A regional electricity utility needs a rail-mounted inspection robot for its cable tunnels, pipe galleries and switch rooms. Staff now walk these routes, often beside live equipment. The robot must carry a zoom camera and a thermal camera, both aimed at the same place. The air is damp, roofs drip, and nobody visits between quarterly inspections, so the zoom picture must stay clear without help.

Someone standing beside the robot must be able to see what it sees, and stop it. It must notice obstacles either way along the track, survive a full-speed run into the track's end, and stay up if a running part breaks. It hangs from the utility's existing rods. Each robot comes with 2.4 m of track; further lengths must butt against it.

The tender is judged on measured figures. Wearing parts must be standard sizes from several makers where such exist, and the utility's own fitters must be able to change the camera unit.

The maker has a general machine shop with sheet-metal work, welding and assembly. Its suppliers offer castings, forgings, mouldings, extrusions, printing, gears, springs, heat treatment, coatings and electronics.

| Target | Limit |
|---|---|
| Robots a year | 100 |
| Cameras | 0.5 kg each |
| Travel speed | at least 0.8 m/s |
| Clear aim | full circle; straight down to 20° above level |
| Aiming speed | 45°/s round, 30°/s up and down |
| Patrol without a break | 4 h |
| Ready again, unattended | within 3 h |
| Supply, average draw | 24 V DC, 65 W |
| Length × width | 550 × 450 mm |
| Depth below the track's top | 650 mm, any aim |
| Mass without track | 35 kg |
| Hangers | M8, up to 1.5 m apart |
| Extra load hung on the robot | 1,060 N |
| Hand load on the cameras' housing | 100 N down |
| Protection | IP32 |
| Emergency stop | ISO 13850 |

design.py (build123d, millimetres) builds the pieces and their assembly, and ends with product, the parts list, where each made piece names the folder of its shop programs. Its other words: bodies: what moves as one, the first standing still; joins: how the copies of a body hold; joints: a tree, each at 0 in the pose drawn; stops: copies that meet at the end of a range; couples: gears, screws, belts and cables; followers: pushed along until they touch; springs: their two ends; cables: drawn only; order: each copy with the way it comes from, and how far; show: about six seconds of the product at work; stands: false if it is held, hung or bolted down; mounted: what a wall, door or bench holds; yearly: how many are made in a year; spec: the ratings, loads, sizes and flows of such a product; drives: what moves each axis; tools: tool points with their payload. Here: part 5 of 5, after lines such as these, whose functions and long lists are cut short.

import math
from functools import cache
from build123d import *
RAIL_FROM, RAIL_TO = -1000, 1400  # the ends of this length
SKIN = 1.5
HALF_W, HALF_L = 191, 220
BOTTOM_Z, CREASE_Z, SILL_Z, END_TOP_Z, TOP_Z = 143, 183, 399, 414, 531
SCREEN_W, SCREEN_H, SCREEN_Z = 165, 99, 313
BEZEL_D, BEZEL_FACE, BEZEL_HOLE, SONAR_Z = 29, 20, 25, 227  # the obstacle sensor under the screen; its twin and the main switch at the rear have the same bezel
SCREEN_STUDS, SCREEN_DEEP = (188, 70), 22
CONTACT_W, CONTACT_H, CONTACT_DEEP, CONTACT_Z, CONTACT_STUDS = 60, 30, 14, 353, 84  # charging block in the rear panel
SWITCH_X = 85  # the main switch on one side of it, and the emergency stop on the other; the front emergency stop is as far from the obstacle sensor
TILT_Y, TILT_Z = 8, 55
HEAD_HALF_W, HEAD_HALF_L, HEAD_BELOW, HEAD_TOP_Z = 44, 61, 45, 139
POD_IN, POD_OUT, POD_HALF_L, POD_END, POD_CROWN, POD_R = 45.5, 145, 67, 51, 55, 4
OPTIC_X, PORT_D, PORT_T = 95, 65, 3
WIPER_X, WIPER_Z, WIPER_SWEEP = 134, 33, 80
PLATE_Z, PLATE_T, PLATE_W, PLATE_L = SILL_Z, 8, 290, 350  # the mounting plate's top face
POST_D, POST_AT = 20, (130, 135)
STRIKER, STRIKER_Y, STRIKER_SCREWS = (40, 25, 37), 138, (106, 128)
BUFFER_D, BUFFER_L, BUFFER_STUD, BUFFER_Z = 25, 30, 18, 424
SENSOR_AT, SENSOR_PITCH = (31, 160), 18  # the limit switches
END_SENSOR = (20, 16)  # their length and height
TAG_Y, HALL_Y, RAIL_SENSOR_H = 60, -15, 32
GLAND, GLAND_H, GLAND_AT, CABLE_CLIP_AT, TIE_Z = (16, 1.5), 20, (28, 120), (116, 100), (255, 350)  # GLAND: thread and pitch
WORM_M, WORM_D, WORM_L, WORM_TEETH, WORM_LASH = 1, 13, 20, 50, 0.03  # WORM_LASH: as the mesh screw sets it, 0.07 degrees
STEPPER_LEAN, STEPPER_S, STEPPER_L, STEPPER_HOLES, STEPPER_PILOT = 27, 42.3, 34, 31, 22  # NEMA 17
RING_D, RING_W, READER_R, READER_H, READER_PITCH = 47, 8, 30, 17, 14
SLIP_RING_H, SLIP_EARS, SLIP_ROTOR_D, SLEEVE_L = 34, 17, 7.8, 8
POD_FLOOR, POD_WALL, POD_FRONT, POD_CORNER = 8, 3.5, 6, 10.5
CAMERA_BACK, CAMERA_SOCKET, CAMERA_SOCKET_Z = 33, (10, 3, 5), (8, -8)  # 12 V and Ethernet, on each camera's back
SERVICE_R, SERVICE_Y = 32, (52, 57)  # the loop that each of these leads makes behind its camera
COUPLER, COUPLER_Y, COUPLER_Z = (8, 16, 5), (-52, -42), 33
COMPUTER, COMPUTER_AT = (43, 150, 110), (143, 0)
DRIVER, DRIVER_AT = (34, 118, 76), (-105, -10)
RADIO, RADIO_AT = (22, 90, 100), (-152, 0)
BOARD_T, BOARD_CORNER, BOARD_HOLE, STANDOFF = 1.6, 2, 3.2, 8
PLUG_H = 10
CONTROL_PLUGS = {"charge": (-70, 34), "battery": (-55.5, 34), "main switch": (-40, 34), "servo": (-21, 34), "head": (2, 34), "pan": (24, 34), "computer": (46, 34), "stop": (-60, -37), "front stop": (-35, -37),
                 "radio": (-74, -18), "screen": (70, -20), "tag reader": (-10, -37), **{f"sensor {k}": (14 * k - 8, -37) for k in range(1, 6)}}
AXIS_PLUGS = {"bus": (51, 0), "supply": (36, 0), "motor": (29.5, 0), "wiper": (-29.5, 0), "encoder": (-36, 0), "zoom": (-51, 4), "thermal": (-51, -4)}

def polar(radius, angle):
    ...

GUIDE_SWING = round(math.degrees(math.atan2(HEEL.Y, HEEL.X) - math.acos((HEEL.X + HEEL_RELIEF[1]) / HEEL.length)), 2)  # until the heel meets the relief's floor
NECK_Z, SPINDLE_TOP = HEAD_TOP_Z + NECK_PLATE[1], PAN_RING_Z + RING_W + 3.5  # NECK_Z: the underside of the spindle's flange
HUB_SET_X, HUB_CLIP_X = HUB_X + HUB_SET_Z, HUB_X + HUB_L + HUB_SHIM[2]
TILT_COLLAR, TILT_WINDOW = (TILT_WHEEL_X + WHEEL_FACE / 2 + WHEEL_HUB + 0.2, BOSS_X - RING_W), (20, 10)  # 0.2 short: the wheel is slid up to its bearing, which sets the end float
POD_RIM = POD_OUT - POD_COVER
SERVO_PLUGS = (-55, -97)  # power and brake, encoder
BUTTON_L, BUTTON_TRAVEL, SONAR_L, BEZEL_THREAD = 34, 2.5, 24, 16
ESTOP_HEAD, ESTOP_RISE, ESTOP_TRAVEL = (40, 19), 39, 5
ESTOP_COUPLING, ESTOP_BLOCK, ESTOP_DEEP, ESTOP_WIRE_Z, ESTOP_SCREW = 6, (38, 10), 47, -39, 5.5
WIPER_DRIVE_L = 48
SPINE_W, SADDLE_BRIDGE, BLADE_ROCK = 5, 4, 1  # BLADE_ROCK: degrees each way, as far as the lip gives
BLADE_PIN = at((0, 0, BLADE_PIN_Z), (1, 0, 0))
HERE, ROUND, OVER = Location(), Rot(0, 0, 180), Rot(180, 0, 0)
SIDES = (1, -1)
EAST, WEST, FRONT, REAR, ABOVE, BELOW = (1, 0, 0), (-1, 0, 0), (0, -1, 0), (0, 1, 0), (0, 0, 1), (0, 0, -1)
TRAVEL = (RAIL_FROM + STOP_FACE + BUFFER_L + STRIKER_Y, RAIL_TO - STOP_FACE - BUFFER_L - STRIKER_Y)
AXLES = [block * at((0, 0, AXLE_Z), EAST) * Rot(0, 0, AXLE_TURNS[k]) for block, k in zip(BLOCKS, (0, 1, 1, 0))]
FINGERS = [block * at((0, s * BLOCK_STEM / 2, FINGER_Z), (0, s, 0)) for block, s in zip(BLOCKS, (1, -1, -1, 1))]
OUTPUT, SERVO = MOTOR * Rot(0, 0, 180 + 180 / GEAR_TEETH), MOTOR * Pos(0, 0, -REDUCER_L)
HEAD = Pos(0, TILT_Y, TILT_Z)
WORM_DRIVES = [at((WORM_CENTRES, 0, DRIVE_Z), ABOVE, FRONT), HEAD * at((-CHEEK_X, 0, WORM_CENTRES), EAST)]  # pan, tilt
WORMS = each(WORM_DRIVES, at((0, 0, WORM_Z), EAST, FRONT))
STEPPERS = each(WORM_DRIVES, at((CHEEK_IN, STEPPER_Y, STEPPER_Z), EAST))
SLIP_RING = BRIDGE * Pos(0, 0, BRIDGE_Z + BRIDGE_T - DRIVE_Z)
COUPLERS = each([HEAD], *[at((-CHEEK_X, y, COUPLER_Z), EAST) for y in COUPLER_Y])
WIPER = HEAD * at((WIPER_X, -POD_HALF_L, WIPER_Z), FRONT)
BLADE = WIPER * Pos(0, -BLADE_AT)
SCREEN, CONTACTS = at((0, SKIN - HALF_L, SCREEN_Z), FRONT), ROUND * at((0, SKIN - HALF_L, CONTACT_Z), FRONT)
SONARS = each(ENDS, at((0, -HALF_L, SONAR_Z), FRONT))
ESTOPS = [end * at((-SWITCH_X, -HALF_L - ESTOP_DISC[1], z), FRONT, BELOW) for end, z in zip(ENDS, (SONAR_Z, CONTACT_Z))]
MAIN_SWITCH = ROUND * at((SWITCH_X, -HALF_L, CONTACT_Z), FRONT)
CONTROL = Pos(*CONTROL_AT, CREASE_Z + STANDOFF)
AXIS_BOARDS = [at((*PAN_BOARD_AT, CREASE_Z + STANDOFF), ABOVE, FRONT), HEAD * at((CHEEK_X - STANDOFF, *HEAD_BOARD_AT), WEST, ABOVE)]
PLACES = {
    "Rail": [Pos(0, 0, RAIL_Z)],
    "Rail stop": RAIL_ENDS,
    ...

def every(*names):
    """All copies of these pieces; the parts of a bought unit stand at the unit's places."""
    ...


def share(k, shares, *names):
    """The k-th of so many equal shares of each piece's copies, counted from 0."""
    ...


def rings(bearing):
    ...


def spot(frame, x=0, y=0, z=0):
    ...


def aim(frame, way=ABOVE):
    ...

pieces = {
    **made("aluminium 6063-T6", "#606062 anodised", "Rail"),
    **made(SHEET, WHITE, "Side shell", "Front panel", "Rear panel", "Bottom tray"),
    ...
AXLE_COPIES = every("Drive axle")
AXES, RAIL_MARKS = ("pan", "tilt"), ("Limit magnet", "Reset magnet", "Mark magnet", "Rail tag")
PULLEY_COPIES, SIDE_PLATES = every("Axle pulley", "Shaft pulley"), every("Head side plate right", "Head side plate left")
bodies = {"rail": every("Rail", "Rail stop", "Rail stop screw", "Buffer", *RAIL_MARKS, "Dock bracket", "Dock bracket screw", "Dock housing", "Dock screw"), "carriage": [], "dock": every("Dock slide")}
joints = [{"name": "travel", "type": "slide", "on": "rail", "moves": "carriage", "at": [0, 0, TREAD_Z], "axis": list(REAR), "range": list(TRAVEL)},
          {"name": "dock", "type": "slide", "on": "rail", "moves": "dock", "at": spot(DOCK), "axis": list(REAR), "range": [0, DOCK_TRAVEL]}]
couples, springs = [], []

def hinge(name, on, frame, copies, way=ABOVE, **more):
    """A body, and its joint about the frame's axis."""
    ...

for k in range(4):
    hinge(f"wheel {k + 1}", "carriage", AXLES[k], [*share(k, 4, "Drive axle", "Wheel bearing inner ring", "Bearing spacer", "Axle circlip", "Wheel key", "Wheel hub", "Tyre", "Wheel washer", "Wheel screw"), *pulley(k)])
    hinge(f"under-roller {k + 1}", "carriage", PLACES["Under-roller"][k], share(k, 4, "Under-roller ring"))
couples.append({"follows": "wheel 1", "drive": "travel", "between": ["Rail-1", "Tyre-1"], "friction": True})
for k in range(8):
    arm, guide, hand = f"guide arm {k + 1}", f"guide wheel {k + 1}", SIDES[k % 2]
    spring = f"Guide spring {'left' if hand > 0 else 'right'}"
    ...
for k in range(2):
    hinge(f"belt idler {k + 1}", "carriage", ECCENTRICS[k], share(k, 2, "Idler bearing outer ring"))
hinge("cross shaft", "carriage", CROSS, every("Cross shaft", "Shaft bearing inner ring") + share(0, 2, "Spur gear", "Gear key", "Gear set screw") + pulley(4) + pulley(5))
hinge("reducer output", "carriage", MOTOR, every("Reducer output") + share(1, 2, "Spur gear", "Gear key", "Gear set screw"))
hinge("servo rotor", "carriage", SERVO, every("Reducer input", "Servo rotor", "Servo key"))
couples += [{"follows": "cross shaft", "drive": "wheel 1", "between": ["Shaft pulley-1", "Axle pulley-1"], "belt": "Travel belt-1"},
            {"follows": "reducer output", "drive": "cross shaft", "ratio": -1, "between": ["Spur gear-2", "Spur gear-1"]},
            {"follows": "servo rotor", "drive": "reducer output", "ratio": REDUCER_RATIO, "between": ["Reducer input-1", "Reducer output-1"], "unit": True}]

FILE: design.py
couples += [{"follows": f"wheel {k + 1}", "drive": "cross shaft", "between": [f"Axle pulley-{k + 1}", f"Shaft pulley-{k % 2 + 1}"], "belt": f"Travel belt-{k % 2 + 1}"} for k in (1, 2, 3)]
couples += [{"follows": f"belt idler {k + 1}", "drive": "cross shaft", "between": [f"Idler bearing outer ring-{2 * k + 1}", f"Shaft pulley-{k + 1}"], "belt": f"Travel belt-{k + 1}", "crossed": True} for k in range(2)]

OUTPUT_PARTS = ("Worm wheel", "Worm wheel key", "Worm wheel set screw", "Encoder ring")
hinge("pan", "carriage", HERE, every("Pan spindle", "Pan bearing inner ring", "Pan washer", "Locknut", "Spindle circlip", "Slip ring rotor", "Slip ring sleeve", "Neck plate", "Neck screw", "Neck dowel",
                                     "Head screw", "Head base plate", "Roof screw", "Tilt seal", "Tilt bearing outer ring", "Head cover", "Head gasket", "Head cover screw", "Lead coupler")
      + SIDE_PLATES + share(0, 2, *OUTPUT_PARTS) + share(4, 5, "Standoff", "Board screw")
      + share(1, 2, "Worm bracket", "Bracket dowel", "Mesh screw", "Bracket screw", "Worm bearing outer ring", "Worm plug", "Stepper case", "Stepper screw", "Worm belt", "Encoder reader", "Reader screw", "Axis board"))
hinge("tilt", "pan", HEAD, every("Tilt shaft", "Lead guide", "Tilt bearing inner ring", "Tilt flange", "Flange key", "Flange set screw", "Tilt circlip", "Camera pod", "Thermal pod", "Pod screw", "Stop pin", "Camera window", "Thermal window",
                                 "Camera sled", "Sled screw", "Zoom camera", "Thermal camera", "Camera screw", "Pod gasket", "Pod cover right", "Pod cover left", "Pod cover screw", "Wiper drive", "Wiper nut",
                                 "Rim O-ring", "Shaft O-ring", "Flange shim", "Desiccant")
      + share(1, 2, *OUTPUT_PARTS), EAST, range=[-90, 90])
hinge("wiper", "tilt", WIPER, every("Wiper shaft", "Wiper hub", "Wiper set screw", "Wiper arm", "Arm screw", "Blade saddle", "Blade pin", "Blade screw"), BELOW, range=[0, WIPER_SWEEP])
hinge("blade", "wiper", BLADE * BLADE_PIN, every("Wiper blade"), range=[-BLADE_ROCK, BLADE_ROCK], slack=True)
for k, (axis, on) in enumerate(zip(AXES, ("carriage", "pan"))):
    hinge(f"{axis} worm", on, WORMS[k], share(k, 2, "Worm", "Worm bearing inner ring") + share(2 * k, 4, "Worm pulley", "Worm pulley set screw"))
    hinge(f"{axis} rotor", on, STEPPERS[k], share(k, 2, "Stepper shaft") + share(2 * k + 1, 4, "Worm pulley", "Worm pulley set screw"))
    couples += [{"follows": f"{axis} worm", "drive": axis, "ratio": WORM_TEETH, "between": [f"Worm-{k + 1}", f"Worm wheel-{k + 1}"]},
                {"follows": f"{axis} rotor", "drive": f"{axis} worm", "between": [f"Worm pulley-{2 * k + 2}", f"Worm pulley-{2 * k + 1}"], "belt": f"Worm belt-{k + 1}"}]
for name, knob, stroke in (("Emergency stop", "Emergency stop head", ESTOP_TRAVEL), ("Main switch", "Main switch cap", BUTTON_TRAVEL)):
    for k, frame in enumerate(PLACES[name]):
        button, parts = f"{name.lower()} {k + 1}", [f"{knob}-{k + 1}", f"{name} body-{k + 1}"]
        bodies[button] = parts[:1]
        joints.append({"name": button, "type": "slide", "on": "carriage", "moves": button, "at": spot(frame), "axis": aim(frame, BELOW), "range": [0, stroke], "holds_by": parts})
bodies["carriage"] = [copy for moving in [{c for copies in bodies.values() for c in copies}] for copy in every(*pieces) if copy not in moving]


def joined(kind, name, hosts):
    """Each copy of a piece with its host; the copies are shared out evenly among the hosts."""
    copies = every(name)
    return [[copy, hosts[k * len(hosts) // len(copies)], kind] for k, copy in enumerate(copies)]


PODS, POD_COVERS, PANELS = every("Camera pod", "Thermal pod"), every("Pod cover right", "Pod cover left"), every("Front panel", "Rear panel")
# The encoder rings are set with a retaining compound that lets go for service.
joins = [
    *joined("overmould", "Tyre", every("Wheel hub")), *joined("press", "Wheel bearing inner ring", AXLE_COPIES), *joined("press", "Guide post", every("Wheel block")),
    *joined("press", "Shaft bearing inner ring", every("Cross shaft")),
    *joined("press", "Plate dowel", every("Mounting plate")), *joined("press", "Deck pin", every("Lower deck")), *joined("press", "Bracket dowel", every("Drive plate", "Head side plate left")),
    *joined("press", "Bridge dowel", every("Drive plate")), *joined("press", "Tray nut", every("Bottom tray")),
    *joined("press", "Liner nut", PANELS), *joined("weld", "Corner stud", PANELS), *joined("weld", "Unit stud", [PANELS[0], *PANELS]),
    *joined("glue", "Side window", every("Side shell")), *joined("press", "Worm bearing inner ring", every("Worm")),
    *joined("glue", "Encoder ring", every("Pan spindle", "Tilt shaft")), *joined("press", "Pan seal", every("Pan housing")),
    *[join for host in ("Slip ring rotor", "Pan spindle") for join in joined("press", "Slip ring sleeve", every(host))], *joined("glue", "Lead guide", every("Tilt shaft")), *joined("glue", "Lead coupler", SIDE_PLATES[1:]),
    *joined("press", "Tilt seal", SIDE_PLATES), *joined("press", "Tilt bearing outer ring", SIDE_PLATES), *[join for name in RAIL_MARKS for join in joined("glue", name, every("Rail"))],
    *joined("glue", "Battery pad", every("Battery")), *joined("glue", "Cable clip", every("Mounting plate")), *joined("tie", "Cable tie", ["Frame post-2", "Frame post-1"]),
    *joined("snap", "Bore circlip", every("Wheel block")), *joined("snap", "Axle circlip", AXLE_COPIES), *joined("snap", "Tilt circlip", every("Tilt shaft")), *joined("snap", "Spindle circlip", every("Pan spindle")),
    *joined("press", "Stop pin", PODS), *joined("glue", "Camera window", PODS[:1]), *joined("glue", "Thermal window", PODS[1:]), *joined("glue", "Desiccant", POD_COVERS),
    *joined("press", "Neck dowel", every("Neck plate")), *joined("glue", "Head gasket", every("Head cover")), *joined("glue", "Neck dam", every("Bottom tray")),
    *[join for name in ("Slope gasket", "Roof tape", "Corner tape") for join in joined("glue", name, every("Side shell"))],
    *[join for name in ("Notch seal", "Corner cover right", "Corner cover left") for join in joined("glue", name, PANELS)],
]


# ---- Cables ----
def cable(d, *points, finish="black rubber"):
    """Through points on the carriage; a body's name among them holds for the points that follow."""
    body, way = "carriage", []
    for point in points:
        body, way = (point, way) if isinstance(point, str) else (body, [*way, (body, Vector(*point))])
    along = [(way[min(k + 1, len(way) - 1)][1] - way[max(k - 1, 0)][1]).normalized() for k in range(len(way))]
    return {"d": d, "finish": finish, "through": [[body, [round(v, 2) for v in p], [round(v, 3) for v in t]] for (body, p), t in zip(way, along)]}


def plug(name, board=None, side=0):
    """Out of a socket of the control board, or of an axis board."""
    frame, (x, y) = (CONTROL, CONTROL_PLUGS[name]) if board is None else (AXIS_BOARDS[board], AXIS_PLUGS[name])
    return [spot(frame, x + side, y, BOARD_T + rise) for rise in (0, PLUG_H)]


def port(size, place, k):
    """Into the k-th socket from the middle of a unit on the deck."""
    return [(place[0] - 3, place[1] + k * size[1] / 5, CREASE_Z + size[2] + rise) for rise in (14, 6)]


def post_lead(name, s, lane, *start):
    """Down a front post to a socket of the control board, from the rear through two clips under the plate; s: the side."""
    under, side, (dx, dy) = PLATE_Z - PLATE_T, s * (CABLE_CLIP_AT[0] + 3.2 * lane), polar(POST_D / 2 + 1.6, 15.5 * lane)
    post, socket = (s * (POST_AT[0] - dx), dy - POST_AT[1]), plug(name)[::-1]
    clips = [(side, b * CABLE_CLIP_AT[1] + run, under - 3.2) for b in (1, -1) for run in (11, 4, -4, -11)]
    way = [(side - s * 9, 123 + 3 * lane, under - 5), *clips, (post[0] - s * 3, post[1] + 9, under - 10)] if start[-1][1] > 0 else [(post[0] - s * 9, post[1], under - 15)]
    return cable(3, *start, *way, *[(*post, z + run) for z in TIE_Z[::-1] for run in (12, 4, -4, -10)], (post[0] - s * 14, post[1] - 4, 230 + 3 * lane), (socket[0][0] + s * 14, -158, 230 + 3 * lane), *socket)


def sensor_lead(name, s, end, lane, *start):
    """From a sensor in the channel, over a loop and down through a gland of its own, to its socket."""
    x, y, under = s * GLAND_AT[0], end * GLAND_AT[1], PLATE_Z - PLATE_T
    return post_lead(name, s, lane, *start, *[(x, y, z) for z in (PLATE_Z + GLAND_H + 3, PLATE_Z + 8, under - 3)], (x + s * 12, y, under - 13), (s * 80, y + end * 4, under - 12))


def pod_lead(x, y, start, end):
    """By a slack loop under the tilt shaft, and up through the lead guide's throat at x, y."""
    return cable(2.5, "pan", *start, (x, -12, 15), (x, TILT_Y - 3 + y, 20), "tilt", (x, TILT_Y + y, TILT_Z - 20), (x, TILT_Y + y, TILT_Z - 11), *end)


def bight(name, x):
    """Out of a socket of the head's board, and through an upright loop at x that pays out as the head tilts: 110 of lead or more to the throat, where straight down takes 90."""
    return [*plug(name, 1), (x + 4, -35, 21), (x, -37, 38), (x, -29, 54), (x, -21, 38)]


def camera_lead(s, k):
    """Along the tilt shaft on side s, past the camera, and through a service loop into the k-th socket on its back: 250 of lead in the pod, where plugging it outside takes 190."""
    y, z, back, past = 4 * k - 2, CAMERA_SOCKET_Z[k], CAMERA_BACK + CAMERA_SOCKET[1], HUB_CLIP_X + 7
    loop = [(OPTIC_X + 8 + a, SERVICE_Y[k], b) for angle in range(205, 481, 55) for a, b in [polar(SERVICE_R, angle)]]
    way = [(22, y, -1), (HUB_CLIP_X - 2, y, -1), (past, 8, -4 * k), (past, back, -3 - 8 * k), *loop, (OPTIC_X - 12, SERVICE_Y[k], z + 4), (OPTIC_X, back + 7, z), (OPTIC_X, back, z)]
    return [spot(HEAD, sum(TILT_COLLAR) / 2 + s * 6.5, y, -2.5), *[spot(HEAD, s * a, b, c) for a, b, c in way]]


def coupler(k, way):
    """Out of a lead coupler's upper (1) or lower (-1) end."""
    return [spot(COUPLERS[k], 0, way * (COUPLER[1] / 2 + run), COUPLER[2] / 2) for run in (0, 8)]


def down_spindle(x, y):
    return [(x, y, SPINDLE_TOP - 8), (x, y, 180), (x, y, HEAD_TOP_Z - 1), (x, y - 4, 130.5 + y / 2), (x, y - 13, 126.3), (x + 1, -26, 120 - y)]


cables = [
    *[cable(3.5, (x, 101, 322), (x, 99, 334), (x, 83, 340), (x, 64, 322), (x + 2, 40, 275), (x + 5, -70, 240), *plug("battery", side=side)[::-1], finish=finish)
      for x, side, finish in ((-56, 3.6, "red rubber"), (-64, -3.6, "black rubber"))],
    *[cable(3.5, spot(MAIN_SWITCH, -2 * side, 0, -BUTTON_L), (2 * side - SWITCH_X, 165, CONTACT_Z), (side - 72, 122, CONTACT_Z), (side - 48, 85, 350), (side - 43, 55, 318), (side - 42, 30, 280), (side - 40, -70, 240),
            *plug("main switch", side=side)[::-1], finish="red rubber") for side in (-2.5, 2.5)],
    cable(5, spot(CONTACTS, z=-CONTACT_DEEP), (0, 180, CONTACT_Z), (-15, 120, 345), (-27, 70, 315), (-35, 40, 262), (-60, -10, 232), (-68, -68, 226), *plug("charge")[::-1]),
    cable(6, *plug("servo"), (-24, -92, 235), (-60, -80, 278), (-95, -63, 293), *port(DRIVER, DRIVER_AT, -2)),
    cable(6, *port(DRIVER, DRIVER_AT, -1)[::-1], (-116, -43, 288), spot(SERVO, 0, -50, SERVO_PLUGS[0]), spot(SERVO, 0, -40, SERVO_PLUGS[0])),
    cable(4, *port(DRIVER, DRIVER_AT, 0)[::-1], (-115, -10, 296), (-140, -12, 312), (-162, -25, 316), spot(SERVO, 19, -35, SERVO_PLUGS[1]), spot(SERVO, 10, -35, SERVO_PLUGS[1])),
    cable(5, *plug("computer"), (55, -88, 250), (95, -70, 310), (122, -63, 322), *port(COMPUTER, COMPUTER_AT, -2)),
    cable(5, *port(COMPUTER, COMPUTER_AT, 2)[::-1], (120, 60, 324), (60, 45, 308), (-20, 34, 306), (-100, 42, 318), (-138, 40, 316), *port(RADIO, RADIO_AT, 2)),
    cable(3, *plug("radio"), (-80, -140, 228), (-112, -100, 285), (-145, -54, 304), *port(RADIO, RADIO_AT, -2)),
    cable(5, *port(COMPUTER, COMPUTER_AT, -1)[::-1], (146, -48, 330), (128, -92, 324), (75, -150, SCREEN_Z), spot(SCREEN, 55, 0, -SCREEN_DEEP - 12), spot(SCREEN, 55, 0, -SCREEN_DEEP)),
    cable(3, *plug("screen"), (70, -150, 250), (70, -168, 282), spot(SCREEN, 70, -25, -SCREEN_DEEP - 10), spot(SCREEN, 70, -25, -SCREEN_DEEP)),
    cable(3, *plug("sensor 2"), (17, -166, 216), (7, -174, SONAR_Z - 1), spot(SONARS[0], z=-SONAR_L - 9), spot(SONARS[0], z=-SONAR_L)),
    cable(3.5, *plug("pan", side=-2.5), (34, -84, 226), (76, -46, 228), *plug("supply", 0)[::-1]),
    cable(2, *plug("pan", side=5), (40, -88, 222), (80, -64, 222), *plug("bus", 0)[::-1]),
    cable(3, *plug("motor", 0), (94, -18, 228), (88, 22, 238), (66, 42, 236), spot(STEPPERS[0], z=-STEPPER_L - 12), spot(STEPPERS[0], z=-STEPPER_L - 4)),
    cable(2.5, *plug("encoder", 0), (88, 42, 218), (50, 48, 220), (24, 32, 225), (11, READER_R, 225)),
    cable(4, *plug("head"), (2, -84, 245), (-2, -45, 288), (-3, -14, 290), spot(SLIP_RING, 0, 3, SLIP_RING_H + 8), spot(SLIP_RING, 0, 3, SLIP_RING_H)),
    cable(4, *port(COMPUTER, COMPUTER_AT, 0)[::-1], (122, 0, 320), (70, 3, 298), (22, 3, 292), spot(SLIP_RING, 0, -3, SLIP_RING_H + 8), spot(SLIP_RING, 0, -3, SLIP_RING_H)),
    cable(4, *port(COMPUTER, COMPUTER_AT, 1)[::-1], (122, 29, 320), (70, 22, 298), (22, 12, 292), spot(SLIP_RING, 5, 0, SLIP_RING_H + 8), spot(SLIP_RING, 5, 0, SLIP_RING_H)),
    cable(3.5, "pan", *down_spindle(2.5, 1.5), (5, -34, 109), *plug("supply", 1)[::-1]),
    cable(2, "pan", *down_spindle(2.5, -2.5), (7, -34, 121), *plug("bus", 1)[::-1]),
    *[cable(2.5, "pan", *down_spindle(-2.5, y), (-15, -36 + 2 * y, 118), *coupler(k, 1)[::-1]) for k, y in enumerate((-1.5, 1.5))],
    cable(2.5, "pan", *plug("motor", 1), (8, -33, 99), (7, -25, 102), spot(STEPPERS[1], z=-STEPPER_L - 4)),
    cable(2.5, "pan", *plug("encoder", 1), (13, -29, 28), (16, -19, 24), (23, -11, 24), (27, TILT_Y - 11, 25)),
    # Each camera's 12 V, each camera's Ethernet, and the wiper's motor and park switch
    pod_lead(8, -2, bight("zoom", 3), camera_lead(1, 0)),
    pod_lead(3, -2, bight("thermal", -1), camera_lead(-1, 0)),
    pod_lead(6, 2, [*coupler(0, -1), (-20, -46, 50), (-12, -45, 26), (-3, -30, 16)], camera_lead(1, 1)),
    pod_lead(1, 2, [*coupler(1, -1), (-24, -37, 48), (-17, -37, 25), (-7, -26, 16)], camera_lead(-1, 1)),
    pod_lead(11, 0, [*plug("wiper", 1), (8, -37, 47), *bight("wiper", 7)[-2:]],
             [(14, TILT_Y, TILT_Z), (26, TILT_Y, TILT_Z + 2.5), (50, TILT_Y, TILT_Z + 2.5), (61, TILT_Y, TILT_Z + 2.5), (67, TILT_Y, 66), (67, 12, 84), (80, 26, 93), (105, 40, 93), (128, 33, 90), (WIPER_X, 12, 83),
              spot(WIPER, 0, -6, -POD_FRONT - WIPER_DRIVE_L)]),
    # Both limit switches, the tag reader, the Hall sensor, the rear obstacle sensor, and both emergency stops with two cores for each contact
    *[sensor_lead(f"sensor {k}", s, s, lane, *[(s * x, s * y, z) for x, y, z in ((*SENSOR_AT, PLATE_Z + SKIN + END_SENSOR[1]), (31, 157, 427), (30, 140, 434), (28, 124, 430))]) for k, s, lane in ((1, -1, -1), (4, 1, 0))],
    sensor_lead("tag reader", -1, 1, 0, (-14, TAG_Y, 412), (-22, 67, 413), (-23, 85, 420), (-25, 103, 431), (-27, 115, 431)),
    sensor_lead("sensor 5", 1, -1, -1, (14, HALL_Y, 412), (22, -23, 412), (23, -80, 416), (25, -103, 431), (27, -115, 431)),
    post_lead("sensor 3", 1, 1, spot(SONARS[1], z=-SONAR_L), (7, 187, SONAR_Z + 3), (33, 190, 262), (38, 190, 322), (48, 162, 352), (80, 131, 374)),
    post_lead("stop", -1, 1, *[spot(ESTOPS[1], -ESTOP_BLOCK[1] / 2, ESTOP_BLOCK[0] / 2 + run, ESTOP_WIRE_Z) for run in (-6, 2, 10)], (0, 154, 368), (-78, 131, 375)),
    cable(3, *[spot(ESTOPS[0], -ESTOP_BLOCK[1] / 2, ESTOP_BLOCK[0] / 2 + run, ESTOP_WIRE_Z) for run in (-6, 2, 10)], (-42, -173, 222), *plug("front stop")[::-1]),
]


# ---- Order of assembly ----
def put(copies, way=None, travel=60):
    return {"put": every(copies) if isinstance(copies, str) else copies, **({"from": list(way), "travel": travel} if way else {})}


def radial(name, travel=40, way=ABOVE, only=None):
    """Each copy along an axis of its own."""
    return [put([copy], aim(place, way), travel) for copy, place in zip(every(name), PLACES[name]) if only is None or copy in only]


def group(name, *steps):
    return {"group": name, "steps": list(steps)}


def block_steps(k):
    out, inside, key_side = aim(AXLES[k]), aim(AXLES[k], BELOW), aim(AXLES[k], EAST)

    def own(*names):
        return share(k, 4, *names)

    return [group(f"wheel {k + 1}", put(own("Wheel hub")), {"put": own("Tyre"), "in_place": "poured"}),  # injection-moulded onto the hub
            group(f"axle {k + 1}", put(own("Drive axle")), put(share(2 * k + 1, 8, *rings("Wheel bearing")), out, 80), put(own("Bearing spacer"), out, 80), put(share(2 * k, 8, *rings("Wheel bearing")), out), put(own("Axle circlip"), out)),
            group(f"block {k + 1}", put(own("Wheel block")), put([f"@axle {k + 1}"], inside, 100), put(own("Bore circlip"), inside), put(own("Under-roller stud", "Under-roller ring"), inside), put(own("Wheel key"), key_side),
                  put([f"@wheel {k + 1}"], inside), put(own("Wheel washer"), inside), put(own("Wheel screw"), inside), put(own("Guide post"), ABOVE, 110), put(own("Guide spring left", "Guide spring right"), ABOVE, 100),
                  put(own("Guide arm"), ABOVE, 100), *radial("Guide clip", 50, REAR, own("Guide clip")), put(own(*rings("Guide bearing")), ABOVE, 80), put(own("Guide washer"), ABOVE, 80), put(own("Guide screw"), ABOVE, 90),
                  *radial("Catch finger", 60, ABOVE, own("Catch finger")), put(own("Finger screw"), aim(FINGERS[k])))]


def worm_groups(k):
    along, back = aim(WORMS[k]), aim(WORMS[k], BELOW)
    return [group(f"{AXES[k]} worm shaft", put(share(k, 2, "Worm")), put(share(2 * k, 4, *rings("Worm bearing")), along), put(share(2 * k + 1, 4, *rings("Worm bearing")), back)),
            group(f"{AXES[k]} worm", put(share(k, 2, "Worm bracket")), put([f"@{AXES[k]} worm shaft"], back, 80), put(share(k, 2, "Worm plug"), back)),
            group(f"{AXES[k]} belt", put(share(k, 2, "Worm pulley")), {"put": share(k, 2, "Worm belt"), "in_place": "threaded"})]  # the endless belt is looped over the loose pulleys


def worm_drive_steps(k):
    along, away, up = aim(WORMS[k]), aim(WORM_DRIVES[k], REAR), aim(WORM_DRIVES[k])
    return [put([f"@{AXES[k]} worm"], away, 200), put(share(k, 2, "Bracket dowel"), up, 220), put(share(k, 2, "Mesh screw"), away), put(share(k, 2, "Bracket screw"), up, 220),
            put(share(k, 2, "Stepper case", "Stepper shaft"), aim(WORMS[k], BELOW), 120), put(share(k, 2, "Stepper screw"), along), put([f"@{AXES[k]} belt"], along),
            *radial("Worm pulley set screw", 10, ABOVE, share(k, 2, "Worm pulley set screw"))]


def cheek_steps(k):
    inside = (-SIDES[k], 0, 0)
    return [put([SIDE_PLATES[k]]), put(share(k, 2, "Tilt seal"), inside), put(share(k, 2, *rings("Tilt bearing")), inside)]


def pod_steps(k):
    out = (SIDES[k], 0, 0)
    return [put(share(k, 2, "Flange key"), ABOVE), put(share(k, 2, "Tilt flange"), out), put(share(k, 2, "Flange set screw"), BELOW),
            *[put(share(k, 2, name), out) for name in ("Rim O-ring", "Shaft O-ring", "Flange shim", "Tilt circlip")], put([f"@pod {k + 1}"], out), put(share(k, 2, "Pod screw"), out, 120),
            put([f"@camera {k + 1}"], out, 120), put(share(k, 2, "Sled screw"), out, 120)]  # the camera is plugged outside the pod, and its leads are coiled behind it


def end_group(k):
    inside, outside = (0, SIDES[k], 0), (FRONT, REAR)[k]
    studs, nuts = (every(name)[:4] if k == 0 else every(name)[4:] for name in ("Unit stud", "Unit nut"))
    units = [put(("Screen", "Charging block")[k], inside), put(share(k, 2, "Obstacle sensor", "Obstacle sensor face"), outside), put(share(k, 2, "Sensor nut"), inside),
             put(share(k, 2, "Emergency stop disc"), outside), put(share(k, 2, "Emergency stop body", "Emergency stop head"), outside),
             put(share(k, 2, "Emergency stop nut"), inside), put(share(k, 2, "Emergency stop contacts"), inside)]
    if k:
        units += [put(every("Main switch body", "Main switch cap"), outside), put("Button nut", inside)]
    return group(f"end {k + 1}", put([PANELS[k]]), put(share(k, 2, "Liner nut"), BELOW), put(share(k, 2, "Corner stud") + studs, inside), put(share(k, 2, "Notch seal"), BELOW, 20),
                 put(share(k, 2, "Corner cover right", "Corner cover left"), inside), put(share(k, 2, "Corner nut"), inside, 80), *units, put(nuts, inside))


order = [
    *[step for k in range(4) for step in block_steps(k)],
    group("cross shaft", put("Cross shaft"), put(["Gear key-1"], REAR), put(["Spur gear-1"], EAST, 100), *radial("Gear set screw", only=["Gear set screw-1"]),
          *[put(copies, (s, 0, 0)) for k, s in enumerate(SIDES) for copies in (share(k, 2, *rings("Shaft bearing")), share(k, 2, "Shaft hanger"))]),
    group("servo", put(every("Servo stator", "Servo rotor")), *radial("Servo key")),
    group("gearmotor", put("Motor mount"), put(every("Reducer housing", "Reducer output", "Reducer input"), WEST), put("Reducer screw", EAST), put(["@servo"], WEST), put("Servo screw", WEST, 130),
          put(["Gear key-2"], aim(OUTPUT, EAST))),
    *[group(f"idler {k + 1}", put(share(k, 2, "Belt eccentric")), *[put(share(n, 4, *rings("Idler bearing")), (s, 0, 0)) for n in (2 * k, 2 * k + 1)]) for k, s in enumerate(SIDES)],
    group("trolley", put("Mounting plate"), put("Plate dowel", ABOVE), put("Cable gland", ABOVE), put("Cable clip", BELOW), put("Striker", ABOVE), put("Striker screw", BELOW), put(every("Tag reader", "Hall sensor"), ABOVE), put("Rail sensor screw", ABOVE),
          put("Channel liner", ABOVE), put("Liner screw", ABOVE), put("Limit switch", ABOVE), put("End sensor screw", ABOVE),
          put([f"@block {k + 1}" for k in range(4)], ABOVE), put("Block screw", BELOW, 100), put(["@cross shaft"], BELOW, 80), put("Hanger screw", BELOW, 100),
          *radial("Channel wall", 90, ABOVE, ["Channel wall-1"]), put(["Channel wall-2"], WEST, 90), *radial("Wall screw", 90), *radial("Pulley key", 15), *radial("Axle pulley", 60, BELOW),
          {"put": every("Travel belt"), "in_place": "threaded"},  # the endless belt is hung on both axles' pulleys and dropped through the plate
          *radial("Shaft pulley", 60, BELOW), *radial("Travel pulley set screw", 15),
          *[put(copies, (s, 0, 0), 90) for k, s in enumerate(SIDES) for copies in ([f"@idler {k + 1}"], share(k, 2, "Eccentric washer"), share(k, 2, "Eccentric screw"))],
          put("Shell pillar", ABOVE, 140), put("Pillar screw", BELOW, 100), put(["@gearmotor"], BELOW, 80), put("Mount screw", ABOVE, 140),
          {"put": ["Spur gear-2"], "path": [[22, 0, 0], [0, 0, -80]]}, *radial("Gear set screw", only=["Gear set screw-2"])),
    *worm_groups(0), *worm_groups(1),
    group("tilt shaft", put("Tilt shaft"), put("Lead guide", BELOW), put(["Worm wheel key-2"], ABOVE), put(["Worm wheel-2"], WEST, 80), put(["Worm wheel set screw-2"], BELOW), put(["Encoder ring-2"], EAST)),
    group("right cheek", *cheek_steps(0), put(share(1, 2, "Encoder reader"), WEST), put(share(1, 2, "Reader screw"), WEST), put(share(4, 5, "Standoff"), WEST), put(["Axis board-2"], WEST), put(share(4, 5, "Board screw"), WEST)),
    group("pod 1", put("Camera pod"), put(["Stop pin-1"], WEST), put("Camera window", FRONT)),
    group("pod 2", put("Thermal pod"), put(["Stop pin-2"], EAST), put("Thermal window", FRONT)),
    *[group(f"camera {k + 1}", put(camera), put(share(k, 2, "Camera sled"), BELOW), put(share(k, 2, "Camera screw"), BELOW)) for k, camera in enumerate(("Zoom camera", "Thermal camera"))],
    *[group(f"pod cover {k + 1}", put([POD_COVERS[k]]), put(share(k, 2, "Desiccant"), (-s, 0, 0))) for k, s in enumerate(SIDES)],
    *[group(f"head cover {k + 1}", put(share(k, 2, "Head cover")), put(share(k, 2, "Head gasket"), (0, s, 0), 80)) for k, s in enumerate(SIDES)],
    group("wiper", put("Wiper arm"), put(every("Wiper blade", "Blade saddle", "Blade pin"), REAR), put("Blade screw", FRONT)),
    group("head", *cheek_steps(1), put("Lead coupler", EAST), put(["@tilt shaft"], EAST), *worm_drive_steps(1), put(["@right cheek"], EAST), put("Head base plate", ABOVE), put("Roof screw", ABOVE),
          *pod_steps(0), *pod_steps(1),
          {"put": every("Wiper drive", "Wiper shaft"), "path": [[0, 18, 0], [40, 0, 0]]}, put("Wiper nut", FRONT),
          *[put(copies, (s, 0, 0)) for k, s in enumerate(SIDES) for copies in (share(k, 2, "Pod gasket"), [f"@pod cover {k + 1}"], share(k, 2, "Pod cover screw"))],
          put("Wiper hub", FRONT), put("Wiper set screw", EAST), put(["@wiper"], FRONT), put("Arm screw", FRONT)),
    group("neck", put("Neck plate"), put("Neck dowel", BELOW), put("Pan spindle", ABOVE), put("Neck screw", BELOW)),
    group("pan housing", put("Pan housing"), put("Pan seal", ABOVE), *[put(share(k, 2, *rings("Pan bearing")), ABOVE) for k in range(2)]),
    group("tray", put("Bottom tray"), *radial("Tray nut"), put("Neck dam", ABOVE)),
    group("bridge", put("Slip ring bridge"), put(share(0, 2, "Encoder reader"), BELOW), put(share(0, 2, "Reader screw"), BELOW)),
    group("slip ring", put(every("Slip ring case", "Slip ring rotor")), put("Slip ring sleeve", BELOW)),
    end_group(0), end_group(1),
    *[group(f"shell {k + 1}", put(share(k, 2, "Side shell")), *[put(share(k, 2, name), (-s, 0, 0), 140) for name in ("Side window", "Corner tape", "Slope gasket", "Roof tape")]) for k, s in enumerate(SIDES)],
    group("stop 1", put(["Rail stop-1"]), put(["Buffer-1"], REAR)),
    group("stop 2", put(["Rail stop-2"]), put(["Buffer-2"], FRONT), put("Dock bracket", REAR), put("Dock bracket screw", REAR)),
    group("rail", put("Rail"), put(every(*RAIL_MARKS), BELOW)),
    put("Lower deck"), put("Deck pin", ABOVE), put(["@pan housing"], BELOW), put("Pan shim", ABOVE), put("Drive plate", ABOVE), put("Housing screw", ABOVE), put("Bridge dowel", ABOVE), put("Frame post", ABOVE), put("Post foot screw", BELOW),
    put("Tray spacer", BELOW), put("Spacer screw", ABOVE, 230), put(["@tray"], BELOW), put("Tray screw", BELOW), put(["@neck"], BELOW, 110), put("Pan washer", ABOVE, 220), put("Locknut", ABOVE, 220), put(["Worm wheel key-1"], EAST, 200),
    put(["Worm wheel-1"], ABOVE, 220), put(["Worm wheel set screw-1"], WEST, 200), put(["Encoder ring-1"], ABOVE, 200), put("Spindle circlip", ABOVE, 200), *worm_drive_steps(0), put(["@bridge"], ABOVE, 220), put("Bridge screw", ABOVE, 220),
    put(["@slip ring"], ABOVE, 200), put("Slip ring screw", ABOVE, 200),  # its four plugs drop through the spindle one by one, and are plugged in the open head
    put(["@head"], BELOW), put("Head screw", BELOW, 160), put(["@head cover 1"], FRONT, 70), put(["@head cover 2"], REAR, 70), *radial("Head cover screw"),  # it leaves the built robot the same way
    put(every("Standoff")[:8], ABOVE, 220), put(["Control board-1", "Axis board-1"], ABOVE, 220),
    put(every("Board screw")[:8], ABOVE, 220), put(every("Computer", "Servo driver", "Radio"), ABOVE, 220), put("Unit screw", ABOVE, 220), put("Battery tray", ABOVE, 220), put("Battery", ABOVE, 220),
    put("Battery pad", ABOVE, 220), put("Battery strap", ABOVE, 220), put("Strap screw", ABOVE, 220), put(["@trolley"], ABOVE, 100), put("Post head screw", ABOVE, 160), {"put": every("Cable tie"), "in_place": "tied"},
    put(["@end 1"], FRONT, 80), put(["@end 2"], REAR, 80), put("Sill screw", ABOVE, 140), *radial("Corner screw"),
    *[{"put": [f"@shell {k + 1}"], "path": [[0, 0, 6], [s * 130, 0, 0]]} for k, s in enumerate(SIDES)], put("Shell screw", ABOVE),

    put(["@rail"], REAR, HALF_L + 20 - RAIL_FROM), put(["@stop 1", "@stop 2"], BELOW), put("Rail stop screw", BELOW), put(every("Dock housing", "Dock slide"), REAR), put("Dock screw", REAR),
]

product = {
    "name": "Rail-hung inspection robot",
    "yearly": 100,
    "pieces": pieces,
    "bodies": bodies,
    "joins": joins,
    "joints": joints,
    "couples": couples,
    "springs": springs,
    "followers": [{"joint": "dock", "between": ["Dock slide-1", "Charging block-1"], "toward": -1}],
    "stops": [{"joint": "travel", "at": end, "between": [f"Striker-{k + 1}", f"Buffer-{k + 1}"]} for k, end in enumerate(TRAVEL)]
    + [{"joint": f"guide arm {k + 1}", "at": end, "between": [f"Guide arm-{k + 1}", f"Wheel block-{k // 2 + 1}"]} for k in range(8) for end in (0, GUIDE_SWING)],
    "drives": [
        {"joint": "travel", "by": ["Servo stator-1", "Servo rotor-1"], "rated": 67, "peak": 80, "speed": 940, "brake": True},
        {"joint": "pan", "by": ["Stepper case-1", "Stepper shaft-1"], "rated": 2, "peak": 4, "speed": 60},
        {"joint": "tilt", "by": ["Stepper case-2", "Stepper shaft-2"], "rated": 2, "peak": 4, "speed": 40},
        {"joint": "wiper", "by": ["Wiper drive-1", "Wiper shaft-1"], "rated": 0.2, "peak": 0.4, "speed": 160},
    ],
    "tools": [{"on": pod, "at": spot(HEAD, s * OPTIC_X), "payload_kg": 0.5} for pod, s in zip(PODS, SIDES)],
    # Supply rails:
    #   Pack, 24 V, 10 A: the battery, behind fuse F1 of the control board. The dock's charger, 29.2 V 6 A, feeds it by the rear contacts, F2 (10 A) and an ideal diode, so the contacts are dead to touch.
    #   24 V, 10 A: from the pack through the main switch. Switched off, the robot is dead on its dock too, and still charges.
    #   24 V drives, 8 A: from that rail through relay K1 (16 A) and a soft-start transistor in series. One contact of each emergency stop, in series, feeds the coil, and the other two, in series, the transistor's gate.
    #     Diode D6 across K1 returns the servo's braking current to the pack while K1 is open.
    #   24 V motors, 2 A: fused from the drives' rail, to the stepper drivers and the wiper on both axis boards.
    #   24 V axis boards, 2 A; 24 V sensors, 1 A; 24 V computer, 2 A: a fuse each, ahead of K1.
    #   12 V, 2 A: a converter on the control board for radio and screen, and one on each axis board, which in the head feeds the cameras. 5 V and 3.3 V: regulators on the boards.
    # Drivers, inputs and their cables:
    #   servo motor (5 A, limited to 8 A) and its power-off brake: servo driver, by the motor lead; its encoder: the same driver, by the encoder lead.
    #   pan stepper (1.2 A) and pan encoder: the axis board on the deck. Tilt stepper (1.2 A), tilt encoder, wiper and its park switch: the axis board in the head, through the slip ring.
    #   cameras: 12 V from the head's board, and Ethernet through a lead coupler each and the slip ring to a port each of the computer, by the leads in the tilt shaft.
    #   two emergency stops, two limit switches, two obstacle sensors and Hall sensor: control board, a lead each. Tag reader: its RS-485 port. Boards, driver and computer share one CAN bus.
    #   Any contact of either emergency stop cuts all four drives; the brake holds the trolley, and the worms the head. The controller reads both series of contacts and the drive rail.
    #   After a stop it keeps K1 open until it is told to start. It also drops K1 as either limit switch opens, and then allows only a creep: inboard, or at the rear onto the dock.
    #   A limit magnet opens its switch on the way out. The switch stays open, with or without power, until the reset magnet closes it on the way back.
    #   On each board, two sockets take the same plug only if their pins are the same.
    "cables": cables,
    "order": order,
    "show": [
        {"move": {"travel": 500}, "seconds": 1.4},
        {"move": {"pan": -50, "tilt": -20}, "seconds": 1},
        {"move": {"wiper": WIPER_SWEEP}, "seconds": 0.5},
        {"move": {"wiper": 0}, "seconds": 0.5},
        {"move": {"pan": 60, "tilt": 90}, "seconds": 2.8},
        {"move": {"travel": 0, "pan": 0, "tilt": 0}, "seconds": 2.3},
    ],
    "stands": False,
    "mounted": ["Rail-1"],
    # Drip-proof: the roof and the channel shed their water outside the walls, the seams under them have gaskets, the pods are sealed, and the tray drains.
    "spec": {"grams": 33800, "volts": 24, "watts": 65, "ip": 32, "run_hours": 4,
             "loads": [{"on": "Striker-1", "newtons": 2400, "way": list(REAR), "at": [0, -STRIKER_Y, BUFFER_Z]}, {"on": "Lower deck-1", "newtons": 1060, "way": list(BELOW), "at": [0, 0, CREASE_Z]},
                       {"on": "Camera pod-1", "newtons": 100, "way": list(BELOW), "at": spot(HEAD, POD_RIM, 0, POD_CROWN)}]},
}
